**Background**
Care homes teach patients to walk again, first between parallel bars and later with a cane. The step between the two ties up a therapist's hands. The homes want a walking assistance guide robot. It travels ahead and to the left of the patient, offers a handle, and shows the patient's own feet with target marks on a screen. The therapist walks along and commands it by radio. We expect to make 30 a year.

**Goals**
- Walk at up to 1.0 m/s, move sideways and turn on the spot, so that the hand is never led off the patient's track.
- Grip height adjustable by one hand, over 250 mm or more about a middle of 830 mm.
- Screen height adjustable by a further 300 mm, and tilt from 15° down to 30° up.
- Run for 3 hours on a 24 V battery at a mean 130 W.
- Slow down before an obstacle ahead, and stop when it touches a person, furniture or a toe.

**Constraints**
- Handle load: 200 N down, and 80 N level in any direction, without tipping. Hand controls for the height withstand 100 N.
- Base no more than 600 mm in any direction; no more than 900 mm across the walk, handle included.
- Mass no more than 44 kg, as staff lift it into a van.
- Indoor hard floors, bevelled door strips up to 2.5 mm, and ramps up to 1:20. Surfaces are wiped down daily.
- An emergency stop within reach that doesn't depend on software.
- The maker is a rehabilitation equipment firm with a general machine and sheet-metal shop, and suppliers for casting, moulding, forming, printing, springs, rubber, coating and electronics.

---

**A hand at 950 mm over a 600 mm base**

The hard case is the level pull. At the top setting the grip's centre is 954 mm up, so 80 N makes 76 N m. At 44 kg (432 N) the supports must then lie 76 / 432 = 177 mm from the centre of mass on every side. That takes nearly the whole base. The lean is milder: 200 N on the ring's outer edge, 172 mm outside the supports, makes 34 N m against about 76 N m from the weight.

**Moving sideways without moving the hand**

Two driven wheels with castors would be simplest, but they shift sideways only by turning. The handle stands 250 mm from the middle, so a 10° turn swings it 44 mm. Three steered wheels avoid that, but need six motors and a pause while they swivel.

I choose three 100 mm balls, their centres 170 mm from the middle. Each side of their triangle has one motor, which turns two 50 mm rollers through a toothed belt, and each roller touches one ball at its equator. Three motor speeds then give travel in any direction and turning. Each ball has an aluminium core with an 8 mm polyurethane rubber tread, pressed and cured in one piece, as a seam would thump at every turn.

**What the three drives must give**

At 1.0 m/s the fastest rollers turn at 382 rpm. A 6:1 planetary gearbox puts the motor at 2,290 rpm of its 3,000.

A 1:20 ramp takes 25 N and castor drag about 12 N. The busiest drive supplies two thirds of the thrust, so it needs 37 x 2/3 x 0.025 = 0.6 N m against 1.7 N m rated. An 80 N backward pull on the offset handle also twists the robot by 20 N m, which raises two drives to (92 / 3 + 20 / 0.255) x 0.025 = 2.7 N m, castor drag included. That is above the rating and under the 5 N m peak, so it can only be brief.

Two springs of 130 N pull an idler against each ball, which gives 260 / (2 cos 30°) = 150 N at each roller. The pull above asks 55 N of a roller, so friction must reach 0.36. The shafts run in 6001 bearings, for which these loads are light: a few hundred newtons against a rating of about 5 kN. One bearing locates each shaft and the other floats on a wave washer.

**Keeping it upright, and the balls on the floor**

The balls' triangle comes within 85 mm of the middle, so balls alone would tip at 490 x 85 / 954 = 44 N at best, even at the 50 kg that the robot comes to. Six ball castors at the rim widen the stance. They roll every way, as the drive does, and need no room to swivel. A 2.7 kg steel counterweight opposite the handle brings the centre of mass near the middle.

Each castor sits on a plunger that a spring holds down on its nuts with 310 N. A full pull puts about 300 N on one castor, too near that to be sure that it stays firm. With a full lean as well, two castors can share 690 N, or 345 N each, and give. The wider stance therefore needs stronger springs, still to be worked out. Firm castors would lift a ball wherever the floor dips. The ball transfer unit over each ball therefore slides on three pillars, and springs push it down by up to 3 mm. Nine rubber feet are the last stop, about 7 mm over the floor, except the one under the handle, at about 3 mm.

**Raising the grip with one hand**

A clamped column would drop some 7 kg as the clamp opens. A locking gas spring of 100 N carries that weight, and a lever opens its valve. The column is a 76 x 3 mm aluminium tube. Lean and pull together, on the ring's outer edge, stress it by only about 7 MPa; its bore gives room for the 28 mm gas spring and the coiled cable round it. It slides 280 mm in a 90 mm mast, on a phenolic slider and in a slit acetal guide that set screws close. A brass key stops it turning and ends the stroke.

The lever's 8 mm rod sees 100 N at the knob's end, 118 mm from the crank: 11.8 N m on an M8 core, or 444 MPa. Mild steel would bend, so it is hardened and tempered 42CrMo4, which yields at about 900 MPa.

**A screen that stays upright**

A single arm would tip the screen through 90° over its travel. A 240 mm parallelogram keeps it upright. Screen and arm weigh about 1.7 kg, so they need at most 4 N m to hold. Two pivots, clamped by disc springs at 1,010 N, give about 5 N m each at a friction of 0.28.

**Shapes for lots of thirty**

Thirty a year doesn't carry injection tools. Skirt, cone and band are vacuum-formed, with draft; the hood, radio pod, camera housing and holster are printed; the screen's housing is milled from ABS plate. Chassis, deck and bearing plates are laser-cut, and their seats, pockets, dowel holes, threads and joint faces are machined afterwards. Brackets and the screen arm are cut and bent. Blocks are milled, and most round parts turned. Motors, brakes, drivers, bearings, belts, gas spring, battery, display, computer and safety edges are bought.

**Stopping, power and cables**

Range sensors slow the robot to 0.1 m/s before an obstacle ahead and halt it at 0.2 m. Behind the loose rubber bumper lies a hollow safety edge, with a second one lower down for toes. The stop button and both edges open two relays in series by separate ways, and the brakes close.

Motor leads stay on the chassis. One coiled cable climbs round the gas spring to a board in the head, and a loose loop passes each joint of the screen arm.

**Building it and getting back in**

Roller sets, castor struts and motor sets are built aside and screwed to the chassis. Balls go in from below, then yokes, retainers and undertray. Deck, skirt, mast and column follow, then boards and battery, cone, head and screen. The castors are set on a flat table before the skirt covers their nuts, with ballast for the weight still to come. For the battery and fuses, the cone slides 250 mm up the raised column once the lever's rod and five screws are out.

**Against the brief**

- Base: met, 506 mm across the bumper and about 530 mm over the charging hood. Across the walk: met, 794 mm.
- Mass: missed. The parts add up to about 50 kg against 44; the balls and their drives alone take 17 kg. At least 6 kg must come off, besides what the wider base adds: the 7 kg steel chassis has to become aluminium, which saves 4.6 kg at most, and the balls, their transfers and drives lighter, with the stiffness worked out anew.
- Speed: met on paper, 1.3 m/s at the motors' full speed. The tread's rolling loss is unknown, so the drive is to be tested on a rig, as are moving sideways and turning on the spot.
- Grip height: range met, 690 to 970 mm. One-handed use: missed, as lowering takes a second hand on the handle while the first holds the lever. The release must move up beside the grip, where one hand can open the valve and guide the column, but a patient can't open it by chance. Screen: met, 340 mm of lift and 20° down to 40° up.
- Lean of 200 N: met for tipping; the gas spring's locking force is to be tested.
- Pull of 80 N: missed. At the handle's middle it stands to about 80 N at the worst slant, with no margin. With a full lean on the outer grip as well, that falls to (76 - 34) / 0.954 = 44 N. The braked robot slides from about 58 N. It guides; it doesn't catch a fall. The castors must stand further out round the centre of mass, in a base of up to 600 mm, to hold both loads with a margin at 44 kg; how far has to be worked out. Sliding isn't tipping, which is all that the brief rules out, and more grip can't be counted on, as the castors take weight off the balls in just such a pull. A label on the arm's back, above the ring, tells the therapist to stay within reach of the patient and gives the pull at which the braked robot slides. That figure is still to be measured, at 44 kg, before the label is printed.
- Lever at 100 N: met in the rod; its knob, crank and lug and the mast's wall are to be tested. The release beside the grip must bear the same 100 N.
- Running time: met, about 3.7 h: 504 Wh, less 23 Wh kept back to hold the brakes open for an hour, at 130 W. That is with a new battery; 3 h need 413 Wh, so it must be replaced at 82% of its capacity.
- Strips and ramps: to be tested. I estimate 88 N of traction over a 3 mm strip and 56 N at the foot of a 1:20 ramp, which needs 37 N; what the strip needs depends on its bevel and has to be worked out. Square sills and deep carpet are out, and a 1:12 ramp wants a helping hand.
- Obstacles: slowing down ahead is to be tested. Touch: missed. The bumper folds 5.6 mm, and its edge closes after 1.6 mm. Stopping 50 kg from 0.1 m/s in the other 4 mm takes 63 N even without delay, but the braked robot slides from about 58 N. So hard parts can reach a person even at that speed, to which sideways and backward travel keep. Ahead, a foot that steps in close can be struck at up to 1.0 m/s. A deeper bumper, and a lower speed wherever people can step in its way, have to be worked out before release.
- Emergency stop: met on paper, as the wiring works without software and the button is on the head, about 200 mm beside the handle and at most 1,230 mm up; the circuit is to be tested.
- Feet on the screen: to be tested. The camera at the arm's end looks down and back at them; the software that draws the target marks isn't in the model yet.
- Daily wiping: to be tested on the foam grips; the covers are smooth plastic.
- Making it at 30 a year: not costed.

The model that follows doesn't have the wider stance, the lower weight, the deeper bumper with its lower speeds or the new height release yet. The first three and the label's figure hold up its release, as a patient could fall, a person be struck or a lifter be hurt. So does the new height release, as the homes need it to work with one hand.

design.py (build123d, millimetres) builds the pieces and their assembly, and ends with product, the parts list, where each made piece names the folder of its shop programs. Its other words: bodies: what moves as one, the first standing still; joins: how the copies of a body hold; joints: a tree, each at 0 in the pose drawn; stops: copies that meet at the end of a range; loops: pins that close a linkage; couples: gears, screws, belts and cables; followers: pushed along until they touch; rolls: how it runs on the floor; springs: their two ends; cables: drawn only; order: each copy with the way it comes from, and how far; show: about six seconds of the product at work; along: threaded on before the wire is fixed; carries: the load of its use; yearly: how many are made in a year; spec: the ratings, loads, sizes and flows of such a product; drives: what moves each axis; tools: tool points with their payload. Part 1 of 5:

FILE: design.py
"""Gait-training guide robot: a three-ball drive under a flask-shaped body, a column with a ring handle, and a screen on a lifting arm.

It walks along +y; the handle arm points along +x, across the patient's track."""

import functools
import math

from build123d import *


# ---------------------------------------------------------------- standard sizes
PITCH = {3: 0.5, 4: 0.7, 5: 0.8, 6: 1, 8: 1.25}  # ISO 261, coarse
CLEAR = {3: 3.4, 4: 4.5, 5: 5.5, 6: 6.6, 8: 9}  # ISO 273, medium
HEX_KEY = {3: 2.5, 4: 3, 5: 4, 6: 5, 8: 6}
CAP_HEAD = {3: 5.5, 4: 7, 5: 8.5, 6: 10, 8: 13}  # ISO 4762
BUTTON_HEAD = {3: 5.7, 4: 7.6, 5: 9.5, 6: 10.5, 8: 14}  # ISO 7380
SUNK_HEAD = 2.24  # ISO 10642, in diameters
NUT = {8: (13, 6.8)}  # ISO 4032: flats, height
LOCK_NUT = {4: (7, 3.2, 5), 5: (8, 4.7, 6.2), 8: (13, 6.8, 9.2)}  # ISO 10511: flats, height of the hexagon, height over all
RIVET_NUT, RIVET_NUT_HEAD, RIVET_NUT_HOLE = (8.9, 14, 7.2, 7.5), (13, 1.5), 9  # M6: its body and length, the neck's bore and length
WAVE_WASHER = (23, 27.6, 0.3, 1.4)  # for a 6001 bearing: bore, outside, sheet, working height at 40 N
WASHER = {6: (6.4, 12, 1.6), 8: (8.4, 16, 1.6)}  # ISO 7089
WIDE_WASHER = {5: (5.3, 15, 1.2), 6: (6.4, 18, 1.6)}  # ISO 7093
SHOULDER_SCREW = {4: (6, 3, 7, 7, 3), 8: (16, 6, 11, 13, 5.5)}  # shoulder length, thread, its length, head, its height
TAPPING_D, TAPPING_PILOT, TAPPING_CLEAR = 2.9, 2.3, 3.2
DISC_SPRING_OD, DISC_SPRING_ID, DISC_SPRING_T, DISC_SPRING_H = 16, 8.2, 0.9, 0.99  # DIN 2093 A, pressed to 1010 N
BEARING_ID, BEARING_RING, BEARING_OD, BEARING_W, BEARING_BEAD = BEARING = 12, 17.1, 28, 8, 1  # 6001
SMALL_ID, SMALL_RING, SMALL_OD, SMALL_W, SMALL_BEAD = SMALL_BEARING = 8, 10.7, 16, 5, 0.6  # 688
KEY_W, KEY_L, KEY_SHAFT, KEY_HUB = 4, 16, 2.5, 1.8  # DIN 6885 A
LEAD_IN, PRESS = 0.5, 0.02  # chamfers; how much smaller than a pin or bearing its seat is

# ---------------------------------------------------------------- skin
WIDTH, LENGTH = 506, 794
LOBE = 97  # the base is a figure of constant width, drawn from three centres at this radius
LOBE_RISE = LOBE * (1 - math.sqrt(3) / 2)
COLUMN_X = 50
DRAFT = math.tan(math.radians(3))
SKIRT_WALL, BAND_T, CONE_WALL, HOOD_WALL, GLUE_GAP = 3.3, 2.1, 3.6, 2.4, 0.1
BUMPER_Z, BUMPER_NOSE, BUMPER_TOP, BUMPER_ROUND, BUMPER_LIP_ROUND = 34, 47, 58, 5, 2
BUMPER_WALL = 2.4  # a loose skin, which folds 5.6 before anything hard meets the obstacle
SKIRT_Z, SKIRT_OPENING = 52, 204  # its foot ends behind the bumper
BUMPER_EDGE = dict(z=35.5, width=10, depth=15, gap=12)  # hollow safety edge behind the bumper; gap: between its ends
TOE_EDGE = dict(z=19, width=14, depth=9, gap=4)  # and one set back under it, for toes
EDGE_LEAD_ANGLE, EDGE_NOTCH_D = 175, 12  # way of their leads past the chassis
SENSOR_BEARINGS, SENSOR_Z, SENSOR_HOLE, SENSOR_L = (65, 90, 110), 162, 22, 18  # range sensors that look along the walk; their beams overlap across the base's width
SKIRT_HALF, SHOULDER_Z, SHOULDER_H, WAIST_HALF = 245, 130, 10, 233.3
BAND_TOP, BAND_CREST, BAND_RISE_X = 88, 124, (85, 205)
CONE_CORNER, HEM_H, HEM_STEP, HEM_OUT = 7.5, 19, 4, 1.5
CONE_ROWS = [  # height, half width, shift toward the handle, rise of the lobes
    (182, 235.7, 0, 13.3), (205, 233.5, 0, 13), (240, 222, 2, 12), (290, 196, 13, 9), (350, 156, 30, 5),
    (420, 115, 45, 2), (490, 88, COLUMN_X, 0), (560, 72, COLUMN_X, 0), (622, 63, COLUMN_X, 0)]
CONE_Z, NECK_Z = CONE_ROWS[0][0], CONE_ROWS[-1][0]
SLOT_W, SLOT_Z = 11, (429, 503)
NECK_BORE, NECK_SCREW_R, NECK_WIRE_D = 94, 52.5, 5
RING_D, RING_H, RING_LIP = 132, 18, 5
RING_LIP_D, RING_BORE, RING_FLOOR = 128, 119, 2.5
CAP_D, CAP_TOP_D, CAP_H, CAP_ROUND, CAP_LIP = 124, 108, 57, 8, 7
HOOD_X, HOOD_W, HOOD_Z, HOOD_NOSE, HOOD_TOP, HOOD_SLOPE = -270, 76, 100, 14, 166, 55
HOOD_TURN, HOOD_Y, HOOD_ROUND = -20, 34, 8
HOOD_FITTINGS, HOOD_FITTING_Y = 29, (13, -17)  # main switch and charging socket
SWITCH_HOLE, SWITCH_L, WELL_D, WELL_DEPTH = 23, 17, 30, 6  # the switch lies sunk, where no foot or chair knocks it
HOOD_PORT_D, HOOD_PORT_Z, HOOD_LEADS_AT = 24, 126, (-152, 100)  # ways for its leads, and for a spanner to the socket's nut
TAIL_X = -253  # the hood's corner

# ---------------------------------------------------------------- ball drive
BALL_D, BALL_CORE_D, BALL_CIRCLE = 100, 84, 340
BALL_PIN_D, BALL_PIN_DEPTH, BALL_TURN, TREAD_PLUG_D = 8.1, 10, 45, 8  # two pins centre the core in the tread's mould; four more such holes key the tread
AXLE_Z = BALL_D / 2
SIDE_X = BALL_CIRCLE / 4  # from the middle to a side of the balls' triangle
ROLLER_D, ROLLER_W, ROLLER_HUB_D, ROLLER_HUB, ROLLER_DENT = 50, 20, 16, 2, 0.2  # the preload presses each roller so far into the tread
ROLLER_Y = SIDE_X * math.sqrt(3) - (BALL_D + ROLLER_D) / 2 + ROLLER_DENT
PLATE_T, PLATE_ROUND, PLATE_LIP_D, PLATE_ARCH_W, PLATE_ARCH_H = 12, 20, 24, 90, 50
PLATE_GAP = ROLLER_W + 2 * ROLLER_HUB
FIXED_SEAT, FLOATING_SEAT = (BEARING_OD - PRESS, BEARING_W), (BEARING_OD + 0.02, BEARING_W + WAVE_WASHER[3])  # 28 N7 and 28 H7, and their depths
PLATE_SCREW_Y, PLATE_DOWEL_Y, DOWEL_D, DOWEL_L, DOWEL_OUT = 70, 50, 5, 16, 5
DOWEL_HOLE, DOWEL_SLOT_L = DOWEL_D + 0.03, 7  # in the chassis: a hole places each plate, and a slot along it sets its direction
SHAFT_X = SIDE_X - PLATE_GAP / 2 - BEARING_W
SHAFT_L, SHAFT_D, SHAFT_END_D, SHAFT_KEYS, ROLLER_BORE, SPACER_BORE = 74, 12.01, 11.98, (20, 60), 12.03, 12.2  # 12 k6 under the bearings
BELT_PITCH, BELT_TEETH, BELT_W, BELT_BACK, BELT_LAND = 5, 110, 15, 1.17, 0.57  # HTD 5M
BELT_TOOTH = [(0.6, 1.9), (1.3, 1.2), (1.6, 0)]  # half a tooth: along the belt, below the land
PULLEY_TEETH, PULLEY_FLANGE_D, PULLEY_FLANGE, PULLEY_FACE, PULLEY_HUB_D, PULLEY_HUB = 24, 42, 1.5, 17, 27, 8
PULLEY_GROOVE_W, PULLEY_GROOVE_H = 3.3, 2.16
PULLEY_R = PULLEY_TEETH * BELT_PITCH / (2 * math.pi)
PULLEY_L = 2 * PULLEY_FLANGE + PULLEY_FACE + PULLEY_HUB
PULLEY_X = SHAFT_X + SHAFT_L - PULLEY_L
BELT_X = PULLEY_X + PULLEY_FLANGE + PULLEY_FACE / 2
BELT_RUNS = (BELT_TEETH - PULLEY_TEETH) * BELT_PITCH - 2 * ROLLER_Y  # the upright and the slanting run together
MOTOR_RISE = (BELT_RUNS ** 2 - 4 * ROLLER_Y ** 2) / (2 * BELT_RUNS)
BELT_SLOT_W, BELT_SLOT_Y = 19, (-36, 102)
GEAR_RATIO, GEARBOX_D, GEARBOX_L, GEARBOX_BOSS, GEARBOX_PCD, OUTPUT_L = 6, 56, 48, 32, 45, 34
MOTOR_D, MOTOR_L, MOTOR_SHAFT, MOTOR_TAIL, ROTOR_D, MOTOR_END = 57, 68, 6, 35, 28, 9
BRAKE_D, BRAKE_L, BRAKE_PCD, BRAKE_DISC, BRAKE_HUB = 46, 25, 40, 4, 10.5
ENCODER_D, ENCODER_L, ENCODER_FLANGE = 33, 15, 4
BRACKET_T, BRACKET_IN, BRACKET_OUT, BRACKET_CROWN, BRACKET_PLAY = 4, 48, 23, 30, 7  # its edges, away from the ball's transfer unit and toward it
BRACKET_SLOT_X, BRACKET_SLOT_Y, BRACKET_LAND = (20, 72), 36, 10
MOTOR_X = PULLEY_X - 3.5 - BRACKET_T
TOP_UNIT = dict(ball=45, cup=62, up=34.5, out=19, rim=96, t=2.8, lip=3.7, pcd=80)  # ball transfer on the ball's pole
TOP_UNIT_Z, TOP_UNIT_HOLE = BALL_D + TOP_UNIT["out"], 52
# Its flange slides on three pillars. On a level floor it bears on their shoulders; where the castors bridge a hollow or climb a strip, springs push it down into a pocket, and the ball stays on the floor
BALL_DROP, TOP_UNIT_POCKET = 3, TOP_UNIT["rim"] + 2
PILLAR_M, PILLAR_BORE, PILLAR_SCREW_L, PILLAR_NECK_D, PILLAR_D, PILLAR_HEAD_D, PILLAR_HEAD, PILLAR_CHAMFER = 4, 4.3, 30, 6.2, 9.5, 14, 2.5, 0.3
TRANSFER_SPRING = dict(wire=1, outer=12, active_coils=5, free_length=25, fitted_length=12)  # 20 N each, and 15 N at the end of the drop
IDLER_D, IDLER_W, IDLER_HOLLOW, IDLER_BORE = 22, 26, 100, 14  # presses the ball on its rollers; hollowed to that radius, it spreads the preload over the tread
IDLER_SEAT = SMALL_OD - PRESS / 2  # 16 M7
IDLER_AXLE_D, IDLER_AXLE_L, IDLER_COLLAR_D, IDLER_FLOAT, IDLER_FLATS, IDLER_FLAT_L, IDLER_SCREW_Y = 7.98, 50, 10, 0.1, 5, 10.5, 20
YOKE_T, YOKE_R, YOKE_MIDDLE, YOKE_END_R, YOKE_WINDOW, YOKE_TRAVEL, ROD_Y, ROD_L = 6, 19, 20, 8, (30, 25), 1.5, 58, 70
YOKE_X = (BALL_D + IDLER_D - IDLER_FLATS) / 2 - YOKE_T
CAGE_X, CAGE_L, CAGE_W, CAGE_SCREWS, CAGE_ROD_HOLE = 40, 20, 16, 10, 5.2
PRELOAD_SPRING = dict(wire=1.6, outer=11, active_coils=8, free_length=36, fitted_length=23)  # 130 N each, and 120 N when the tread has given 1
RETAINER_Z, RETAINER_T, RETAINER_D, RETAINER_BORE, RETAINER_EAR, RETAINER_BOSS, WIPER_T, WIPER_BORE = 20, 6, 108, 93, 10, 6.5, 4, 90
TRAY_T, TRAY_HALF, RIM_T, RIM_H, RIM_SEAM = 2, 233, 2, 28, 1
TRAY_Z = RETAINER_Z - TRAY_T
CAGE_Z = RETAINER_Z + RETAINER_T

# ---------------------------------------------------------------- chassis and deck
CHASSIS_TOP, CHASSIS_T, CHASSIS_HALF = TOP_UNIT_Z - TOP_UNIT["t"], 6, 237
CHASSIS_Z = CHASSIS_TOP - CHASSIS_T
# It drives on its three balls, and six ball castors at the rim keep it upright to 80 N at the grip, from any side. Each stands on the floor, on a plunger that a spring holds down on its nuts:
# the spring's force stays within the strut, so a castor takes little of the weight at rest, bears a pull without giving, and gives to a blow
CASTOR_HALF, CASTOR_BEARINGS, CASTOR_TRAVEL, CASTOR_NOTCH_W = 210, (37, 73, 167), 7, 47  # to each side of the handle arm
CASTOR_UNIT = dict(ball=22, cup=36, up=19.7, out=9.8, rim=45, t=2.8, lip=3.3)
TREAD_GIVE = 0.6  # the balls' treads, drawn round, flatten so much under the robot; the castors are set to meet the floor then
CASTOR_Z = TREAD_GIVE + CASTOR_UNIT["out"]
BUSH_BORE, BUSH_D, BUSH_L, BUSH_FLANGE, BUSH_T = 12, 14, 12, 20, 1
PLUNGER_D, PLUNGER_TOP, PLUNGER_SEAT = 40, 35, (CASTOR_UNIT["cup"] + 0.1, CASTOR_UNIT["up"] + 0.5)
STEM_D, STEM_SHOULDER, STEM_TOP, STEM_M, STEM_THREAD = BUSH_BORE - 0.08, 114, 136, 8, 20
STRUT_D, STRUT_HOLE, STRUT_FLANGE_D, STRUT_FLANGE_T, STRUT_PCD, STRUT_M = BUSH_FLANGE, BUSH_FLANGE + 0.5, 46, 10, 38, 4  # the plunger's guide
STRUT_Z = PLUNGER_TOP + CASTOR_TRAVEL + BUSH_T
CASTOR_SPRING = dict(wire=3.5, outer=28, active_coils=11, free_length=98, fitted_length=round(CHASSIS_Z - STRUT_FLANGE_T - PLUNGER_TOP, 1))  # 310 N, and 376 N at the end of the travel
WEIGHT_X, WEIGHT_W, WEIGHT_L, WEIGHT_H, WEIGHT_SCREW_AT, WEIGHT_THREAD, WEIGHT_POCKET = -188, 50, 80, 85, (-10, 28), 12, (11, 7)  # the counterweight
# Nine rubber feet hang 8 over the floor as the last stop
TIP_HALF, TIP_LEG_BEARINGS = 226, (45, 80, 160)  # one under each ball's retainer, and one under a leg beside each castor
TIP_SPACER = 4.5  # the foot under the handle is abreast of its ball, which lifts it over a strip; it hangs so much lower
TIP_D, TIP_SOLE_D, TIP_H, TIP_PLATE, TIP_STUD = 25, 21, 10, (23, 2), 12
LEG_D, LEG_L = 12, CHASSIS_Z - RETAINER_Z
POST_D, POST_L, DECK_POST, SKIRT_POST_HALF = 14, 75, (160, 72), 214
DECK_Z, DECK_T, DECK_HALF = CHASSIS_TOP + POST_L, 8, 200
DECK_TOP, SKIRT_TOP = DECK_Z + DECK_T, DECK_Z + SKIRT_WALL
DECK_PORT_D, DECK_PORT_EDGE, DECK_PORT, DRIVER_SOCKETS = 16, 1.5, (157, 24), 16  # over each driver; pitch of its sockets
SENSOR_PORTS = [(150, 70), (-85, 150)]
DRIVER_X, DRIVER_W, DRIVER_L, DRIVER_H, DRIVER_EAR, DRIVER_BASE, SOCKET_H = 166, 50, 90, 22, 10, 2, 6
BATTERY_X, BATTERY_W, BATTERY_L, BATTERY_H = -92, 100, 210, 80
PAD_T, PAD_FITTED = 3, 2.1
CLAMP_T, CLAMP_R, CLAMP_GAP, CLAMP_LEG_W, CLAMP_FOOT, CLAMP_SIDE, CLAMP_SIDE_L, CLAMP_SCREW_X = 1.5, 1.5, 0.3, 60, 22, 18, 150, 18
BOARD_T, BOARD_INSET, STANDOFF_L = 1.6, 4.5, 10
POWER_BOARD, POWER_AT, MAIN_FUSE_AT = (124, 84), (25, -121), (-39, 30)
CONTROL_BOARD, CONTROL_AT = (60, 90), (164, 0)
POWER_PLUGS = dict(battery=(-55, 20), switch=(-53, 1), charger=(-54, -11), bumper=(-53, -22), toe=(-53, -29), driver_1=(35, 8), driver_2=(53, 8), driver_3=(44, 8),
                   brake_1=(55, -24), brake_2=(55, -14), brake_3=(55, -4), trunk=(-8, -36), control=(30, -35))
CONTROL_PLUGS = dict(power=(0, -38), driver_1=(22, 20), driver_2=(22, 4), driver_3=(22, -14), light=(0, 38), sensor_1=(-14, 27), sensor_2=(-14, 34), sensor_3=(-14, 41))
HEAD_PLUGS = dict(trunk=(0, 8), screen=(0, 0), camera=(0, -10), stop=(-18, -4), keys=(0, 16), radio=(18, -4))
LIGHT_BOARD_D, LIGHT_PLUG_ANGLE, HEAD_BOARD_D, HEAD_BOARD_R, HEAD_STANDOFF_L, STANDOFF_THREAD = 117, 98, 54, 22, 100, 7

# ---------------------------------------------------------------- mast and column
STROKE, RAISED = 280, 260  # of the column, and how far it stands above its lowest place
TUBE_D = 76
TUBE_WALL, SPIGOT_D = 3, 69.7  # cold-drawn tube to EN 754-7, within 0.2 outside and in
HEAD_SEAT, HEAD_SPIGOT_D = 70.4, 70.3  # the seat is bored after welding
TUBE_BORE = TUBE_D - 2 * TUBE_WALL
MAST_D, MAST_WALL = 90, 3  # its bore is honed after welding
MAST_BORE = MAST_D - 2 * MAST_WALL
FOOT_D, FOOT_T, FOOT_PCD, FOOT_NOTCH, FOOT_RECESS, FOOT_RECESS_D = 150, 10, 130, 63, 2, MAST_D + 0.4
GUIDE_FLANGE, GUIDE_L, GUIDE_BORE, GUIDE_SLIT, CAP_SCREW_DROP, CAP_SCREW_R, CAP_SCREW_SINK = 6, 50, TUBE_D + 0.4, 4, 20, 55, 6.5
GUIDE_D = MAST_BORE - 0.1
GIB_ANGLES, GIB_DROPS, GIB_L, GIB_SEAT_D = (135, 225), (10, 34), 4, 5  # set screws that take up the guide's play, flush with the mast
MAST_Z, MAST_TOP = DECK_TOP + FOOT_T - FOOT_RECESS, NECK_Z + RING_H + CAP_H - CAP_LIP - GUIDE_FLANGE
MAST_WINDOW_W, MAST_WINDOW_H, MAST_PORT_D, MAST_PORT_Z, MAST_PORT_ANGLE = 18, 46, 12, 238, -60
SEAT_D, SEAT_H = 113, 15
SLIDER_LOW, SLIDER_H, SLIDER_SPIGOT, SLIDER_BORE, SLIDER_PLAY = 250, 50, 25, 50, 0.25
SLIDER_Z, SLIDER_D = SLIDER_LOW + RAISED, MAST_BORE - SLIDER_PLAY
KEY_SLOT_W, COLUMN_KEY_PLAY, COLUMN_KEY_L, COLUMN_KEY_T, COLUMN_KEY_SEAT, COLUMN_KEY_SCREWS = 14, 0.06, 40, 9, 37, 20
COLUMN_Z, HEAD_Z, HEAD_TOP = SLIDER_Z + SLIDER_H, 962, 1180
PLUG_Z, PLUG_TOP, PLUG_FLOOR, PLUG_BORE, PLUG_HOLLOW, PLUG_PORT_D, PLUG_PORT_R = 870, 1012, 915, 28.5, 56, 10, 22
GAS_STROKE, GAS_EYES, GAS_TUBE_D, GAS_TUBE_L, GAS_ROD_D, GAS_NECK = 285, 703, 28, 359, 10, 14
GAS_PIN, GAS_PIN_L, GAS_HEAD, VALVE_PIVOT, VALVE_EYE = 8, 60, (22, 20, 48), (15, 14), -55
VALVE_PIN_D, VALVE_PIN_L, VALVE_PIN_Z, VALVE_TRAVEL = 4, 20, 21.5, 3.5  # the valve is open from 2.5; the lever's throw gives 3
CLEVIS_W, CLEVIS_H, CLEVIS_BASE, CLEVIS_PIN_Z, CLEVIS_SCREW_X = 40, 30, 10, 20, 12
GAS_Z = DECK_TOP + CLEVIS_PIN_Z
GAS_TOP = GAS_Z + GAS_EYES - (GAS_STROKE - STROKE) / 2 - (STROKE - RAISED)
LEVER_X, LEVER_Z, LEVER_ANGLE, LEVER_THROW = -61, 446, 33, 26  # from the column's axis
CRANK_T, CRANK_PIVOT, CRANK_BOSS, CRANK_BOSS_W, CRANK_ARM, CRANK_ARM_ANGLE, CRANK_EYE = 15.8, 8, 30, 16, 30, 53, 5.5
CRANK_HEEL_R, CRANK_HEEL_DROP = 3, 28  # heel and toe meet the mast at the two ends of the throw
ANCHOR_M, ANCHOR_THREAD, ANCHOR_H, ANCHOR_EYE, HOOK_SEAT, CRANK_ANCHOR_AT, FOOT_ANCHOR_X = 4, 8, 8, 7.5, 0.5, 9, -69  # eyes of the lever's spring
LEVER_SPRING = dict(wire=1.6, outer=11, active_coils=85, free_length=155)  # pulls with 45 N: 8 N at the knob
LUG_Y, LUG_T, LUG_H, LUG_NOSE = 8, 12, 20, 9
LEVER_ROD_D, LEVER_THREAD, LEVER_KNOB_AT = 8, 16, 90
LEVER_KNOB_L, LEVER_KNOB_D, LEVER_KNOB_NECK = 58, 27, 14
RELEASE_LINK_W, RELEASE_LINK_T, LINK_PLAY = 11, 5, 0.1

# ---------------------------------------------------------------- head and handle
KNOB_Z, KNOB_D, KNOB_H, KNOB_STUD, KNOB_SPACER = 979, 32, 21, 25, 15
PARALLEL_KEY_B, PARALLEL_KEY_H, PARALLEL_KEY_L, PARALLEL_KEY_CHAMFER = 8, 7, 25, 0.3  # DIN 6885 A; it takes the handle's torque from head to column
HEAD_KEY_Z, HEAD_KEY_SEAT, HEAD_KEY_PLAY, HEAD_SLOT_L = 977, 30.7, 0.04, 29
HEAD_CAP_T, HEAD_CAP_ROUND = 3, 2
HEAD_CAP_SPIGOT, HEAD_CAP_BORE, POD_WALL, ARM_WALL, HOOP_WALL = 11, 64, 2.4, 3, 2
STOP_AT, YELLOW_AT, BLACK_AT, PANEL_HOLE = (5, 9), (-18, 0), (8, -16), 16.2  # a socket 25 across fits each nut
STOP_NOTCH_D, STOP_NOTCH_R = 2, 8.6  # for the key that keeps the stop button from turning
BARREL_D, FRONT_BUTTON_Z, FRONT_BUTTON_ANGLE = 16, 1146, 210
POD_X, POD_Z, POD_R, POD_FOOT_R, POD_BASE_H, POD_COVER_H = -36, 1097, 38, 29, 12, 25
POD_BACK_H, POD_BACK_T, POD_BACK_W, POD_SCREW_Z, POD_SCREW_ANGLE, POD_PORT_D = 12, 3, 44, 6, 20, 8
RADIO, POD_BOSS_AT, POD_BOSS_D, POD_SINK = (14, 26, 4), (-50, 18.5), 9, 3
ARM_Z, ARM_W, ARM_H, ARM_ROUND, ARM_GROMMET_X = 1021, 40, 60, 4, 88
ARM_PORT_D, ARM_PORT_Z = 24, 1030
CAMERA_HOUSING_L, CAMERA_PLUG, CAMERA_D, CAMERA_L, CAMERA_TILT, CAMERA_WAY = 42, 24, 24, 28, 20, 18
ARM_END = TAIL_X + LENGTH - COLUMN_X - CAMERA_HOUSING_L  # from the column's axis
HOLSTER_X, HOLSTER_H, HOLSTER_WALL, HOLSTER_EAR, HOLSTER_PLAY, HOLSTER_FLARE, REMOTE = 290, 50, 3, 13, 1, 2, (42, 15, 90)
GRIP_TOP = 970 - (STROKE - RAISED)
HANDLE_X, HANDLE_Y = 200, 36  # on the arm's front face; at the lowest setting the ring passes the neck 25 off
HOOP_D, HOOP_R, HOOP_STRAIGHT, HOOP_GAP, HOOP_SLOPE = 22, 72, 25, 1, 50
GRIP_D, GRIP_STRAIGHT, GRIP_ARC = 32, 5, 68
HANDLE_Z = GRIP_TOP - GRIP_D / 2
TEE_L, TEE_W, TEE_ROUND, TEE_GAP, HOOP_SEAT, HANDLE_BOLT_X = 38, 34, 6, 1, 22.25, 10.5
HANDLE_POST_D, HANDLE_POST_Z, HANDLE_POST_TOP = 44, HANDLE_Z + TEE_W / 2, 1039
HANDLE_NUT_Z, HANDLE_NUT_SEAT, HANDLE_SCREW_SEAT, HANDLE_SCREW_SINK, HANDLE_THREAD = (1003, 1027), 13.5, 15, 11, 18
SLEEVE_D = 32
LABEL = 120, 40, 0.3  # on the arm's back, above the ring

# ---------------------------------------------------------------- screen arm and screen
LIFT_HEADING, LIFT_ROOT, LIFT_Z, LIFT_L, LIFT_SPAN = 37, 64, 1153, 240, 26
LIFT_NOW, LIFT_UP, LIFT_DOWN = 15, 50, -40.5
CHANNEL_W, CHANNEL_T, CHANNEL_R, CHANNEL_UP, CHANNEL_DOWN, CHANNEL_END, CHANNEL_ROUND = 40, 3, 3, 19, 19, 13, 10
CHANNEL_SLIT = 58  # frees one cheek at each end: 80 N bend it 0.4, so it takes up the channel's scatter
FRICTION_D, FRICTION_T, FRICTION_LEAD, PIVOT_D, PIVOT_HOLE = 26, 3, 1, 8, 8.2  # each pivot holds 5 N m
BLOCK_W = CHANNEL_W - 2 * CHANNEL_T - 2 * FRICTION_T
BOSS_R, BLOCK_EYE, BLOCK_CORNER, FORK_DEPTH = 13, 10, 6.5, 10
LINK_T, LINK_W, LINK_PIN = 8, 13, 6
FORK_W = LINK_T + 1
WRIST_POST, WRIST_L, WRIST_TIP, WRIST_SCREWS, WRIST_SEAT = 84, 99, 12, 13, 8
TILT_POST_W, TILT_POST_H, TILT_PIN_D, TILT_PIN_R, TILT_PIN_L = 20, 68, 4, 16, 32
TILT_NOW, TILT_FORTH, TILT_BACK = 8, 20, 40
SCREEN_H, SCREEN_W, SCREEN_BULGE, SCREEN_BULGE_Y, SCREEN_TOP_R, SCREEN_FOOT_R = 266, 146, 10, (-90, -10, 70), 14, 26
SHELL_H, SHELL_RIM, SHELL_ROUND = 28, 3, 10
SHELL_FLOOR, SHELL_LEDGE, SHELL_WALL, SHELL_BOSS = 4, 22, 7, 6
BEZEL_T, BEZEL_PLAY, WINDOW, WINDOW_Y = 8, 0.2, (102, 196), 16
LAMP_AT, LAMP_D = (-58, -98), 3
DISPLAY, SPEAKER_D, SPEAKER_H, SPEAKER_Y, GRILLE_HOLE, GRILLE_PITCH = (112, 206, 6.5), 36, 5.5, -108.5, 2.5, 4.5
SCREEN_SCREWS = [(sx * x, y) for x, y in ((62, 110), (48, -112)) for sx in (-1, 1)]
SCREEN_SCREW_SEAT, SCREEN_PORT_D, SCREEN_PORT = 15, 8, (0, 11)
VESA, VESA_Y, COMPUTER, VENTS, VENT = 75, -53, (92, 92, 14), (4, 9, 75), (60, 4)  # VESA 75
NEST_DEPTH, NEST_PLAY, COMPUTER_SCREW_Y = 1, 0.2, 25  # the computer lies in a nest, on two screws of its own
TILT_Y, TILT_OFFSET, EAR_R, EAR_T, EAR_BEND, EAR_FLANGE, EAR_Y = -98, 32, 22, 2.5, 2.5, 36, (-120, -6)
EAR_X = TILT_POST_W / 2 + FRICTION_T
CLIP_H, ARM_CLIPS, SCREEN_CLIP_Y = 5, (110, 160), -110  # hold the screen's cable

UP = (Align.CENTER, Align.CENTER, Align.MIN)
DOWN = (Align.CENTER, Align.CENTER, Align.MAX)
X, Y, Z = (1, 0, 0), (0, 1, 0), (0, 0, 1)


# ---------------------------------------------------------------- drawing aids
def polar(r, angle):
    return r * math.cos(math.radians(angle)), r * math.sin(math.radians(angle))


def seat(x, y, z, out=Z):
    """A place on a face; its z points out of the material, as a screw's does."""
    return Location(Plane((x, y, z), z_dir=out))


def radial(r, angle, z):
    return seat(*polar(r, angle), z, (*polar(1, angle), 0))


def outline(*corners):
    """A polygon in the open sketch; a corner with a third number is rounded to that radius."""
    with BuildSketch() as shape:
        Polygon(*[c[:2] for c in corners], align=None)
        for corner in corners:
            if len(corner) > 2:
                fillet(shape.vertices().sort_by_distance((*corner[:2], 0))[0], corner[2])
    face = shape.face()
    add(face if face.normal_at().Z > 0 else -face)


def belted(*circles):
    """Circles (x, y, r), listed anticlockwise, with the tangents round them, in the open sketch."""
    ways = [math.degrees(math.atan2(b[1] - a[1], b[0] - a[0]) - math.acos((a[2] - b[2]) / math.dist(a[:2], b[:2]))) for a, b in zip(circles, circles[1:] + circles[:1])]
    rim = lambda c, angle: Vector(c[:2]) + Vector(polar(c[2], angle))
    with BuildSketch() as shape:
        with BuildLine():
            for k, circle in enumerate(circles):
                ThreePointArc(rim(circle, ways[k - 1]), rim(circle, ways[k - 1] + (ways[k] - ways[k - 1]) % 360 / 2), rim(circle, ways[k]))
                Line(rim(circle, ways[k]), rim(circles[(k + 1) % len(circles)], ways[k]))
        make_face()
    add(shape.sketch)


def upright_slot(length, width, at=0):
    with BuildSketch() as slot:
        with Locations((0, at)):
            SlotOverall(length, width, rotation=90)
    return slot.sketch


def drilled(places, d, depth):
    with Locations(*places):
        Cylinder(d / 2, depth, align=DOWN, mode=Mode.SUBTRACT)


def tapped(places, m, depth):
    """Blind threads, drilled three pitches deeper."""
    drilled(places, m, depth)
    drilled(places, m - PITCH[m], depth + 3 * PITCH[m])


def countersunk(places, m, depth):
    drilled(places, CLEAR[m], depth)
    with Locations(*places):
        Cone(m / 2, SUNK_HEAD * m / 2, (SUNK_HEAD - 1) * m / 2, align=DOWN, mode=Mode.SUBTRACT)


def rings(part, d, z=None):
    """The round edges of that diameter, at that height."""
    return part.edges().filter_by(GeomType.CIRCLE).filter_by(lambda e: abs(2 * e.radius - d) < 0.001 and (z is None or abs(e.arc_center.Z - z) < 0.001))


def trilobe(half):
    """The base's plan: six arcs, 2 x half wide in every direction."""
    small, large = half + LOBE_RISE - LOBE, half - LOBE_RISE + LOBE
    with BuildSketch() as plan:
        with BuildLine():
            for angle in (0, 120, 240):
                CenterArc(polar(LOBE, angle), small, angle - 30, 60)
                CenterArc(polar(LOBE, angle), large, angle + 150, 60)
        make_face()
    return plan.sketch


def round_the_base(*corners):
    """A section (half width, height, radius) carried round the six arcs of the base's plan."""
    with BuildSketch(Plane.XZ) as section:
        outline(*[(half + LOBE_RISE, *rest) for half, *rest in corners])
    face, arcs = section.sketch.faces()[0].rotate(Axis((LOBE, 0, 0), Z), -30), []
    for centre in (0, 240, 120, 0, 240, 120):
        axis = Axis((*polar(LOBE, centre), 0), Z)
        arcs.append(Solid.revolve(face, 60, axis))
        face = face.rotate(axis, 60)
    return arcs[0].fuse(*arcs[1:])


# ---------------------------------------------------------------- where things stand
BALLS = [Rot(0, 0, angle) * Pos(BALL_CIRCLE / 2, 0, 0) for angle in (0, 120, 240)]  # x outward
SIDES = [Rot(0, 0, angle) for angle in (60, 180, 300)]  # x outward, y along the side
OUTWARD = Location(Plane.YZ)  # turns a piece's z to x
ACROSS = Location(Plane.XZ)  # turns a piece's z to -y
COLUMN = Pos(COLUMN_X, 0, 0)
PULLEY_CENTRES = [(-ROLLER_Y, AXLE_Z), (ROLLER_Y, AXLE_Z), (ROLLER_Y, AXLE_Z + MOTOR_RISE)]
BELT_WAYS = [-90, 0, 90 + math.degrees(math.atan2(MOTOR_RISE, 2 * ROLLER_Y))]  # where it leaves each pulley


def belt_point(s, h):
    """The point s along the belt from where it leaves the first pulley, and h outside its pitch line."""
    for k, centre in enumerate(PULLEY_CENTRES):
        onward, way = PULLEY_CENTRES[(k + 1) % 3], BELT_WAYS[k]
        run, wrap = math.dist(centre, onward), math.radians((BELT_WAYS[(k + 1) % 3] - way) % 360) * PULLEY_R
        if s < run:
            return Vector(centre) + Vector(polar(PULLEY_R + h, way)) + Vector(polar(s, way + 90))
        if s < run + wrap or k == 2:
            return Vector(onward) + Vector(polar(PULLEY_R + h, way + math.degrees((s - run) / PULLEY_R)))
        s -= run + wrap


def pulley_turn(k):
    """The angle at which a pulley's grooves take the belt's teeth."""
    teeth = [belt_point((n + 0.5) * BELT_PITCH, 0) - Vector(PULLEY_CENTRES[k]) for n in range(BELT_TEETH)]
    tooth = min(teeth, key=lambda v: v.length)
    return math.degrees(math.atan2(tooth.Y, tooth.X)) % (360 / PULLEY_TEETH) + 90


AXLES = [side * OUTWARD * Pos(*PULLEY_CENTRES[k]) * Rot(0, 0, pulley_turn(k)) for side in SIDES for k in (0, 1)]
OUTPUTS = [side * OUTWARD * Pos(*PULLEY_CENTRES[2]) * Rot(0, 0, pulley_turn(2)) for side in SIDES]
MOTORS = [side * OUTWARD * Pos(*PULLEY_CENTRES[2], MOTOR_X) for side in SIDES]
BRAKES = [motor * Pos(0, 0, -GEARBOX_L - MOTOR_L) * Rot(0, 180, 0) for motor in MOTORS]
PLATES = [side * Pos(SIDE_X, 0, AXLE_Z) * Rot(0, 0, turn) * Pos(-PLATE_GAP / 2, 0, 0) * OUTWARD for side in SIDES for turn in (0, 180)]
BRACKETS = [side * Pos(MOTOR_X, ROLLER_Y, CHASSIS_TOP) for side in SIDES]
CAGES = [ball * Pos(CAGE_X, sy * ROD_Y, CAGE_Z) for ball in BALLS for sy in (-1, 1)]
YOKES = [ball * Pos(YOKE_X, 0, AXLE_Z) * OUTWARD for ball in BALLS]
IDLERS = [yoke * Pos(0, 0, YOKE_T + IDLER_FLATS / 2) * Rot(0, 90, 0) for yoke in YOKES]
RODS = [ball * Pos(0, sy * ROD_Y, AXLE_Z) * OUTWARD for ball in BALLS for sy in (-1, 1)]
DRIVERS = [side * Rot(0, 0, 120) * Pos(DRIVER_X, 0, CHASSIS_TOP) for side in SIDES]  # each at the tail of its motor


def at_bearing(half, angle):
    """The place on the base's plan that faces that way; x points outward."""
    arc = round(angle / 60)
    lobe = -1 if arc % 2 else 1
    return Pos(*polar(lobe * LOBE, 60 * arc)) * Rot(0, 0, angle) * Pos(half + lobe * (LOBE_RISE - LOBE), 0)


LEGS = [at_bearing(TIP_HALF, side * angle) for angle in TIP_LEG_BEARINGS for side in (-1, 1)]
CASTORS = [at_bearing(CASTOR_HALF, side * angle) for angle in CASTOR_BEARINGS for side in (-1, 1)]
WEIGHT = Pos(WEIGHT_X, 0, CHASSIS_Z)
LOBE_TIPS = [at_bearing(TIP_HALF, lobe) for lobe in (0, 120, 240)]
RETAINER_TAP = BALLS[0].inverse() * LOBE_TIPS[0] * Pos(0, 0, RETAINER_T)
EDGE_NOTCH = at_bearing(CHASSIS_HALF, EDGE_LEAD_ANGLE)
SENSOR_HALF = WAIST_HALF - (SENSOR_Z - SHOULDER_Z - SHOULDER_H) * DRAFT
SENSORS = [at_bearing(SENSOR_HALF, angle) * Location(Plane((0, 0, SENSOR_Z), x_dir=(-DRAFT, 0, 1), z_dir=(1, 0, DRAFT))) for angle in SENSOR_BEARINGS]
DECK_POSTS = [side * Pos(DECK_POST[0], sy * DECK_POST[1]) for side in SIDES for sy in (-1, 1)]
SKIRT_POSTS = [at_bearing(SKIRT_POST_HALF, angle) for angle in range(0, 360, 60)]

PLATE_TOP = CHASSIS_Z - AXLE_Z
PLATE_TAPS = [seat(sx * PLATE_SCREW_Y, PLATE_TOP, -PLATE_T / 2, Y) for sx in (-1, 1)]
PLATE_PINS = [seat(sx * PLATE_DOWEL_Y, PLATE_TOP, -PLATE_T / 2, Y) for sx in (-1, 1)]
CAGE_H = CHASSIS_Z - CAGE_Z
CAGE_TAPS = [seat(sx * CAGE_SCREWS / 2, 0, CAGE_H) for sx in (-1, 1)]
CAGE_FOOT_TAP, CAGE_ROD = seat(0, 0, 0, (0, 0, -1)), seat(CAGE_L / 2, 0, AXLE_Z - CAGE_Z, X)
YOKE_HOLES, YOKE_TAPS = [[seat(sx * y, 0, YOKE_T) for sx in (-1, 1)] for y in (ROD_Y, IDLER_SCREW_Y)]
IDLER_HOLES = [seat(IDLER_FLATS / 2, 0, sz * IDLER_SCREW_Y, X) for sz in (-1, 1)]
CORE_PINS = [seat(0, 0, sz * BALL_CORE_D / 2, (0, 0, sz)) for sz in (-1, 1)]
CORE_KEYS = [radial(BALL_CORE_D / 2, angle, 0) for angle in range(0, 360, 90)]
GEARBOX_TAPS = [Pos(*polar(GEARBOX_PCD / 2, angle)) for angle in range(45, 360, 90)]
BRAKE_HOLES = [Pos(*polar(BRAKE_PCD / 2, angle)) for angle in (90, 210, 330)]
TOP_UNIT_HOLES = [Pos(*polar(TOP_UNIT["pcd"] / 2, angle)) for angle in (60, 180, 300)]
STRUT_TAPS = [Pos(*polar(STRUT_PCD / 2, angle)) for angle in (0, 120, 240)]
WEIGHT_TAPS = [Pos(WEIGHT_SCREW_AT[0], sy * WEIGHT_SCREW_AT[1]) for sy in (-1, 1)]
WEIGHT_SEAT = Pos(at_bearing(SKIRT_POST_HALF, 180).position.X - WEIGHT_X, 0)
BRACKET_SLOTS = [Pos(-x, sy * BRACKET_SLOT_Y) for x, sy in zip(BRACKET_SLOT_X, (-1, 1))]
DRIVER_HOLES = [Pos(0, sy * (DRIVER_L + DRIVER_EAR) / 2) for sy in (-1, 1)]


def on_top(places, z):
    return [Pos(p.position.X, p.position.Y, z) for p in places]


def under(places, z):
    return [seat(p.position.X, p.position.Y, z, (0, 0, -1)) for p in places]


def within(outer, inner):
    return [a * b for a in outer for b in inner]


def board_holes(size):
    return [Pos(sx * (size[0] / 2 - BOARD_INSET), sy * (size[1] / 2 - BOARD_INSET)) for sx in (-1, 1) for sy in (-1, 1)]


CHASSIS_SUNK = on_top(within(PLATES, PLATE_TAPS), CHASSIS_T)
CHASSIS_DOWEL_HOLES, CHASSIS_DOWEL_SLOTS = [[side * Pos(SIDE_X + sx * (PLATE_GAP + PLATE_T) / 2, sy * PLATE_DOWEL_Y, CHASSIS_T) for side in SIDES for sx in (-1, 1)] for sy in (-1, 1)]
CHASSIS_CAGES = on_top(within(CAGES, CAGE_TAPS), CHASSIS_T)
CHASSIS_LEGS = on_top(LEGS, CHASSIS_T)
CHASSIS_STRUTS = on_top(within(CASTORS, STRUT_TAPS), CHASSIS_T)
CHASSIS_WEIGHT = on_top(within([WEIGHT], WEIGHT_TAPS), CHASSIS_T)
CHASSIS_UNITS = on_top(within(BALLS, TOP_UNIT_HOLES), CHASSIS_T - BALL_DROP)
CHASSIS_M4 = on_top(within(DRIVERS, DRIVER_HOLES), CHASSIS_T)
CHASSIS_M6 = on_top(within(BRACKETS, BRACKET_SLOTS), CHASSIS_T)
FOOT_HOLES = [Pos(*polar(FOOT_PCD / 2, angle), FOOT_T) for angle in range(30, 360, 60)]
FOOT_ANCHOR = Pos(FOOT_ANCHOR_X, 0, FOOT_T)
CLEVIS_TAPS = [Pos(sx * CLEVIS_SCREW_X, 0, CLEVIS_BASE) for sx in (-1, 1)]
CLEVIS_PIN = seat(0, CLEVIS_W / 2, CLEVIS_PIN_Z, Y)
CLAMP_IN = BATTERY_L / 2 + CLAMP_R + CLAMP_GAP  # inside of its legs
CLAMP_HOLES = [Pos(sx * CLAMP_SCREW_X, sy * (CLAMP_IN + CLAMP_FOOT - 8)) for sx in (-1, 1) for sy in (-1, 1)]
STANDOFFS = within([Pos(*POWER_AT)], board_holes(POWER_BOARD)) + within([Pos(*CONTROL_AT)], board_holes(CONTROL_BOARD))
DECK_M6_HOLES = on_top(DECK_POSTS + within([COLUMN], CLEVIS_TAPS), DECK_T)
DECK_M8 = on_top(within([COLUMN], FOOT_HOLES), DECK_T)
DECK_M5 = on_top(within([Pos(BATTERY_X, 0)], CLAMP_HOLES), DECK_T)
DECK_M3 = on_top(STANDOFFS, DECK_T)
DECK_PORTS = on_top([*within(SIDES, [Pos(*DECK_PORT)]), *[Pos(*at) for at in (HOOD_LEADS_AT, *SENSOR_PORTS)]], DECK_T)

NECK_SCREWS = [Pos(*polar(NECK_SCREW_R, angle)) for angle in (30, 150, 270)]
NECK_WIRE = Pos(*polar(NECK_SCREW_R, 90))
SEAT_SCREWS = [radial(SEAT_D / 2, angle, SEAT_H / 2) for angle in (0, 120, 240)]
SEAT_Z, CAP_Z, LIGHT_Z = NECK_Z - CONE_WALL - SEAT_H, NECK_Z + RING_H, NECK_Z + RING_FLOOR
CAP_SCREW_ANGLES, CAP_SCREW_Z = (0, 90), MAST_TOP - CAP_SCREW_DROP
CAP_HOLES = [radial(CAP_D / 2, angle, CAP_SCREW_Z - CAP_Z) for angle in CAP_SCREW_ANGLES]
GUIDE_HOLES = [radial(MAST_D / 2, angle, -CAP_SCREW_DROP) for angle in CAP_SCREW_ANGLES]
GIBS = [radial(MAST_D / 2, angle, -drop) for angle in GIB_ANGLES for drop in GIB_DROPS]
MAST_L = MAST_TOP - MAST_Z
MAST_GIBS = within([Pos(0, 0, MAST_L)], GIBS)
MAST_TAPS = [radial(MAST_D / 2, angle, CAP_SCREW_Z - MAST_Z) for angle in CAP_SCREW_ANGLES]
MAST_PORT = radial(MAST_D / 2, MAST_PORT_ANGLE, MAST_PORT_Z - MAST_Z)
KEY_SLOT_Z = SLIDER_LOW + SLIDER_H / 2 - MAST_Z
SLIDER_ANGLES = (60, 180, 300)
SLIDER_TAPS = [radial(SPIGOT_D / 2, angle, SLIDER_H + SLIDER_SPIGOT / 2) for angle in SLIDER_ANGLES]
SLIDER_KEY = Pos(COLUMN_KEY_SEAT, 0, SLIDER_H / 2) * OUTWARD
COLUMN_KEY_HOLES = [Pos(0, sy * COLUMN_KEY_SCREWS / 2, COLUMN_KEY_T) for sy in (-1, 1)]
HEAD_KEYWAY = Plane((0, HEAD_KEY_SEAT, 0), x_dir=(-1, 0, 0), z_dir=Y)

COLUMN_HOLES = [radial(TUBE_D / 2, angle, SLIDER_SPIGOT / 2) for angle in SLIDER_ANGLES]
COLUMN_PIN = radial(TUBE_D / 2, 0, GAS_TOP - COLUMN_Z)
PLUG_PIN, PLUG_TAP = radial(SPIGOT_D / 2, 0, GAS_TOP - PLUG_Z), radial(HEAD_SPIGOT_D / 2, 180, KNOB_Z - PLUG_Z)
PLUG_PORT = seat(0, PLUG_PORT_R, 0, (0, 0, -1))
HEAD_BOARD_HOLES = [Pos(*polar(HEAD_BOARD_R, angle), PLUG_FLOOR - PLUG_Z) for angle in (30, 150, 270)]
LEVER = COLUMN * Pos(LEVER_X, 0, LEVER_Z) * ACROSS * Rot(0, 0, 180 - LEVER_ANGLE)  # x along the rod, z to -y
CRANK_PIN = Pos(*polar(CRANK_ARM, CRANK_ARM_ANGLE), CRANK_T / 2)
CRANK_TAP = seat(CRANK_BOSS, 0, 0, X)
CRANK_HEEL, CRANK_TOE = [Vector(-LEVER_X - MAST_D / 2 - CRANK_HEEL_R, rise).rotate(Axis.Z, LEVER_ANGLE - 180 + throw) for rise, throw in ((-CRANK_HEEL_DROP, 0), (CRANK_HEEL_DROP, LEVER_THROW))]
CRANK_SOLE = CRANK_HEEL - Vector(polar(CRANK_ARM, CRANK_ARM_ANGLE))  # its lower edge runs from the eye to the heel
CRANK_SOLE_ANGLE = math.degrees(math.atan2(CRANK_SOLE.Y, CRANK_SOLE.X) - math.acos((CRANK_EYE - CRANK_HEEL_R) / CRANK_SOLE.length))
CRANK_ANCHOR = Pos(*polar(CRANK_ARM, CRANK_ARM_ANGLE)) * Rot(0, 0, CRANK_SOLE_ANGLE) * Pos(CRANK_EYE, CRANK_ANCHOR_AT) * OUTWARD
ANCHORS = [COLUMN * Pos(0, 0, DECK_TOP) * FOOT_ANCHOR, LEVER * CRANK_ANCHOR]
EYES = [(anchor * Pos(0, 0, ANCHOR_H)).position for anchor in ANCHORS]
HOOKS = [eye + (other - eye).normalized() * HOOK_SEAT for eye, other in (EYES, EYES[::-1])]
LEVER_SPRING["fitted_length"] = round((HOOKS[1] - HOOKS[0]).length, 1)
LUG_TAP = seat(LEVER_X, LUG_Y, 0, (0, -1, 0))
LINK_TOP = (LEVER * CRANK_PIN).position
LINK_FOOT = Vector(COLUMN_X + VALVE_EYE, -CRANK_T / 2, GAS_Z + VALVE_PIVOT[1])
RELEASE_LINK_L = (LINK_TOP - LINK_FOOT).length

HEAD_L = HEAD_TOP - HEAD_Z
HEAD_CAP_ANGLES, HEAD_CAP_SCREW_DROP = (90, 135), 6
HEAD_CAP_TAPS = [radial(SPIGOT_D / 2, angle, -HEAD_CAP_SCREW_DROP) for angle in HEAD_CAP_ANGLES]
HEAD_CAP_HOLES = [radial(TUBE_D / 2, angle, HEAD_L - HEAD_CAP_SCREW_DROP) for angle in HEAD_CAP_ANGLES]
PANEL_HOLES = [Pos(*at, HEAD_CAP_T) for at in (STOP_AT, YELLOW_AT, BLACK_AT)]
STOP_NOTCH = PANEL_HOLES[0] * Pos(0, STOP_NOTCH_R)
HEAD_KNOB, HEAD_ARM_PORT = radial(TUBE_D / 2, 180, KNOB_Z - HEAD_Z), radial(TUBE_D / 2, 0, ARM_PORT_Z - HEAD_Z)
HEAD_BUTTON = radial(TUBE_D / 2, FRONT_BUTTON_ANGLE, FRONT_BUTTON_Z - HEAD_Z)
POD_ANGLES = (180 - POD_SCREW_ANGLE, 180 + POD_SCREW_ANGLE)
HEAD_POD_TAPS = [radial(TUBE_D / 2, angle, POD_Z + POD_SCREW_Z - HEAD_Z) for angle in POD_ANGLES]
HEAD_POD_PORT = radial(TUBE_D / 2, 180, POD_Z - HEAD_Z)
POD_HOLES = [radial(TUBE_D / 2 + POD_BACK_T, angle, POD_SCREW_Z) for angle in POD_ANGLES]
POD_BOSSES = [Pos(POD_BOSS_AT[0], sy * POD_BOSS_AT[1]) for sy in (-1, 1)]
HANDLE_BOLTS = [Pos(sx * HANDLE_BOLT_X, 0) for sx in (-1, 1)]
ARM_NUT_HOLES = [seat(HANDLE_X, ARM_W / 2, z - ARM_Z, Y) for z in HANDLE_NUT_Z]
HANDLE_POST = COLUMN * Pos(HANDLE_X, HANDLE_Y, HANDLE_POST_Z)
HANDLE_POST_L, HANDLE_FLAT, HANDLE_STEP = HANDLE_POST_TOP - HANDLE_POST_Z, ARM_W / 2 - HANDLE_Y, ARM_Z - ARM_H / 2 - HANDLE_POST_Z
HANDLE_FLAT_HOLES = [seat(0, HANDLE_FLAT, z - HANDLE_POST_Z, (0, -1, 0)) for z in HANDLE_NUT_Z]
HANDLE_SINKS = [seat(0, HANDLE_POST_D / 2, z - HANDLE_POST_Z, Y) for z in HANDLE_NUT_Z]
HANDLE_SINK_DEPTH = HANDLE_POST_D / 2 - HANDLE_FLAT - HANDLE_SCREW_SEAT
ARM_GROMMET = seat(ARM_GROMMET_X, 0, ARM_H / 2)
ARM_CAMERA_HOLES = [seat(ARM_END - CAMERA_PLUG / 2, sy * 8, -ARM_H / 2, (0, 0, -1)) for sy in (-1, 1)]
HOLSTER_SCREW_X = REMOTE[0] / 2 + HOLSTER_PLAY + HOLSTER_WALL + HOLSTER_EAR / 2
ARM_HOLSTER_TAPS = [seat(HOLSTER_X + sx * HOLSTER_SCREW_X, ARM_W / 2, 0, Y) for sx in (-1, 1)]
TEE = COLUMN * Pos(HANDLE_X, HANDLE_Y, HANDLE_Z)
HANDLE = TEE * Rot(HOOP_SLOPE, 0, 0) * Pos(0, -HOOP_R, 0)  # the ring's middle
HOOP_X = HOOP_GAP / 2 + HOOP_STRAIGHT
HOOP_HOLES = [Pos(HANDLE_BOLT_X, sy * HOOP_R) * Rot(-sy * HOOP_SLOPE, 0, 0) * Pos(0, 0, HOOP_D / 2) for sy in (-1, 1)]
SLEEVE = HANDLE * Pos(0, -HOOP_R, 0) * Rot(HOOP_SLOPE, 0, 0) * OUTWARD
SLEEVE_TAPS = [radial(SLEEVE_D / 2, 180, sz * HANDLE_BOLT_X) for sz in (-1, 1)]
CAMERA_SEAT = Pos(CAMERA_HOUSING_L / 2 - 2, -5, -ARM_H / 2 + 5) * Rot(180 - CAMERA_TILT, 0, 0)
HOOD = Rot(0, 0, HOOD_TURN) * Pos(0, HOOD_Y, 0)  # square on the skirt
HOOD_PORTS = [HOOD * seat(HOOD_X + 30, y, HOOD_PORT_Z, (-1, 0, 0)) for y in HOOD_FITTING_Y]
HOOD_PANEL = Pos(HOOD_X, 0, HOOD_Z + HOOD_NOSE) * Rot(0, -HOOD_SLOPE, 0) * Pos(HOOD_FITTINGS, 0, 0)
HOOD_WELL, HOOD_SOCKET = [HOOD_PANEL * Pos(0, y) for y in HOOD_FITTING_Y]
HOOD_SWITCH = HOOD_WELL * Pos(0, 0, -WELL_DEPTH)

ROOT = COLUMN * Rot(0, 0, LIFT_HEADING) * Pos(LIFT_ROOT, 0, LIFT_Z)  # x along the heading
WRIST = ROOT * Pos(polar(LIFT_L, LIFT_NOW)[0], 0, polar(LIFT_L, LIFT_NOW)[1])
CHANNEL = ROOT * Rot(0, -LIFT_NOW, 0)
CHANNEL_LIP = CHANNEL_UP - CHANNEL_T  # the web's edge meets the blocks at the ends of the lift
ROOT_STOP, WRIST_STOP = [polar(CHANNEL_LIP, angle)[0] - polar(CHANNEL_END, abs(angle))[1] for angle in (LIFT_UP, LIFT_DOWN)]
CHANNEL_HOLES = [seat(x, -CHANNEL_W / 2, 0, (0, -1, 0)) for x in (0, LIFT_L)]
WRIST_HOLES = [seat(WRIST_POST + sx * WRIST_SCREWS / 2, -LIFT_SPAN - BLOCK_EYE, 0, (0, -1, 0)) for sx in (-1, 1)]
TILT = WRIST * Pos(WRIST_POST, 0, WRIST_STOP + TILT_POST_H) * Rot(0, 0, -LIFT_HEADING)
TILT_POST_TAPS = [seat(polar(s * WRIST_SCREWS / 2, LIFT_HEADING)[1], -TILT_POST_H, polar(s * WRIST_SCREWS / 2, LIFT_HEADING)[0], (0, -1, 0)) for s in (-1, 1)]
SCREEN = TILT * Rot(90 + TILT_NOW, 0, 0) * Pos(0, -TILT_Y, TILT_OFFSET)  # middle of its back; y up, z to the patient
VESA_HOLES = [Pos(sx * VESA / 2, VESA_Y + sy * VESA / 2) for sx in (-1, 1) for sy in (-1, 1)]
COMPUTER_AT = Pos(0, VESA_Y, SHELL_FLOOR - NEST_DEPTH)
COMPUTER_TAPS = under([Pos(0, sy * COMPUTER_SCREW_Y) for sy in (-1, 1)], 0)
COMPUTER_HOLES = under(within([COMPUTER_AT], COMPUTER_TAPS), 0)
SCREEN_PORT_AT = seat(SCREEN_PORT[0], -SCREEN_H / 2, SCREEN_PORT[1], (0, -1, 0))
GRILLE = [(x + GRILLE_PITCH * (row % 2) / 2, SPEAKER_Y + row * GRILLE_PITCH * math.sqrt(3) / 2) for row in range(-2, 3) for x in (GRILLE_PITCH * k for k in range(-2, 3))
          if math.hypot(x + GRILLE_PITCH * (row % 2) / 2, row * GRILLE_PITCH * math.sqrt(3) / 2) < 2.1 * GRILLE_PITCH]


# ---------------------------------------------------------------- covers
def skirt_half(z):
    return SKIRT_HALF - (z - SKIRT_Z) * DRAFT


def skirt_line(depth, foot=SKIRT_Z):
    """The skirt's section from its foot to its top corner, so deep under the outer face."""
    waist = SHOULDER_Z + SHOULDER_H
    drop = depth * 0.3  # the shoulder's corners move along their bisectors
    return [(skirt_half(foot) - depth, foot), (skirt_half(SHOULDER_Z - drop) - depth, SHOULDER_Z - drop, 16 - depth),
            (WAIST_HALF - depth + drop * DRAFT, waist - drop, 6 + depth), (WAIST_HALF - (SKIRT_TOP - depth - waist) * DRAFT - depth, SKIRT_TOP - depth, 8 - depth)]


def make_skirt():
    with BuildPart() as skirt:
        add(round_the_base(*skirt_line(0), (SKIRT_OPENING, SKIRT_TOP), (SKIRT_OPENING, DECK_Z), *skirt_line(SKIRT_WALL)[::-1]))
        drilled(on_top(SKIRT_POSTS, SKIRT_TOP), CLEAR[6], SKIRT_WALL)
        drilled(HOOD_PORTS, HOOD_PORT_D, 20)
        drilled(SENSORS, SENSOR_HOLE, 2 * SKIRT_WALL)
    return skirt.part


def band_edge():
    """Side view of the light band: level, then sweeping up on the patient's side."""
    with BuildSketch() as side:
        outline((-WIDTH, BUMPER_TOP), (WIDTH, BUMPER_TOP), (WIDTH, BAND_CREST), (BAND_RISE_X[1], BAND_CREST, 120), (BAND_RISE_X[0], BAND_TOP, 120), (-WIDTH, BAND_TOP))
    return side.sketch


def make_band():
    low, high = BUMPER_TOP - 1, BAND_CREST + 1
    with BuildPart() as band:
        add(round_the_base(*[(skirt_half(z) + GLUE_GAP + t, z) for z, t in ((low, 0), (low, BAND_T), (high, BAND_T), (high, 0))]))
        with BuildSketch(Plane.XZ):
            add(band_edge())
        extrude(amount=WIDTH, both=True, mode=Mode.INTERSECT)
    return band.part


def bumper_line(depth):
    """The bumper's section from its lip to its top, so deep under the outer face."""
    drop = depth * 0.4  # the corners move along their bisectors
    knee = SKIRT_Z + 1 - drop
    return [(WIDTH / 2 - depth, BUMPER_Z), (WIDTH / 2 - depth, BUMPER_NOSE - drop, BUMPER_ROUND - depth), (skirt_half(knee) + BUMPER_WALL - depth, knee, 1), (skirt_half(BUMPER_TOP) + BUMPER_WALL - depth, BUMPER_TOP)]


def make_bumper():
    """Bonded to the skirt's foot; below that it hangs free, in front of the safety edge and proud of all that is hard."""
    lip, *face, top = bumper_line(0)
    with BuildPart() as bumper:
        add(round_the_base((*lip, BUMPER_LIP_ROUND), *face, (*top, 1), *bumper_line(BUMPER_WALL)[::-1]))
    return bumper.part


def cone_reach(z, t):
    """How far the cone reaches toward the bearing t at the height z, on smooth curves through its rows."""
    rows = [(row[0], row[1] + row[2] * math.cos(t) + row[3] * math.cos(3 * t)) for row in CONE_ROWS]
    k = min(max(sum(z >= row[0] for row in rows) - 1, 0), len(rows) - 2)
    slope = lambda i: (rows[min(i + 1, len(rows) - 1)][1] - rows[max(i - 1, 0)][1]) / (rows[min(i + 1, len(rows) - 1)][0] - rows[max(i - 1, 0)][0])
    step = rows[k + 1][0] - rows[k][0]
    u = (z - rows[k][0]) / step
    if not 0 <= u <= 1:
        return rows[k + (u > 1)][1] + slope(k + (u > 1)) * (z - rows[k + (u > 1)][0])
    return (1 + 2 * u) * (1 - u) ** 2 * rows[k][1] + u * (1 - u) ** 2 * step * slope(k) + u * u * (3 - 2 * u) * rows[k + 1][1] + u * u * (u - 1) * step * slope(k + 1)
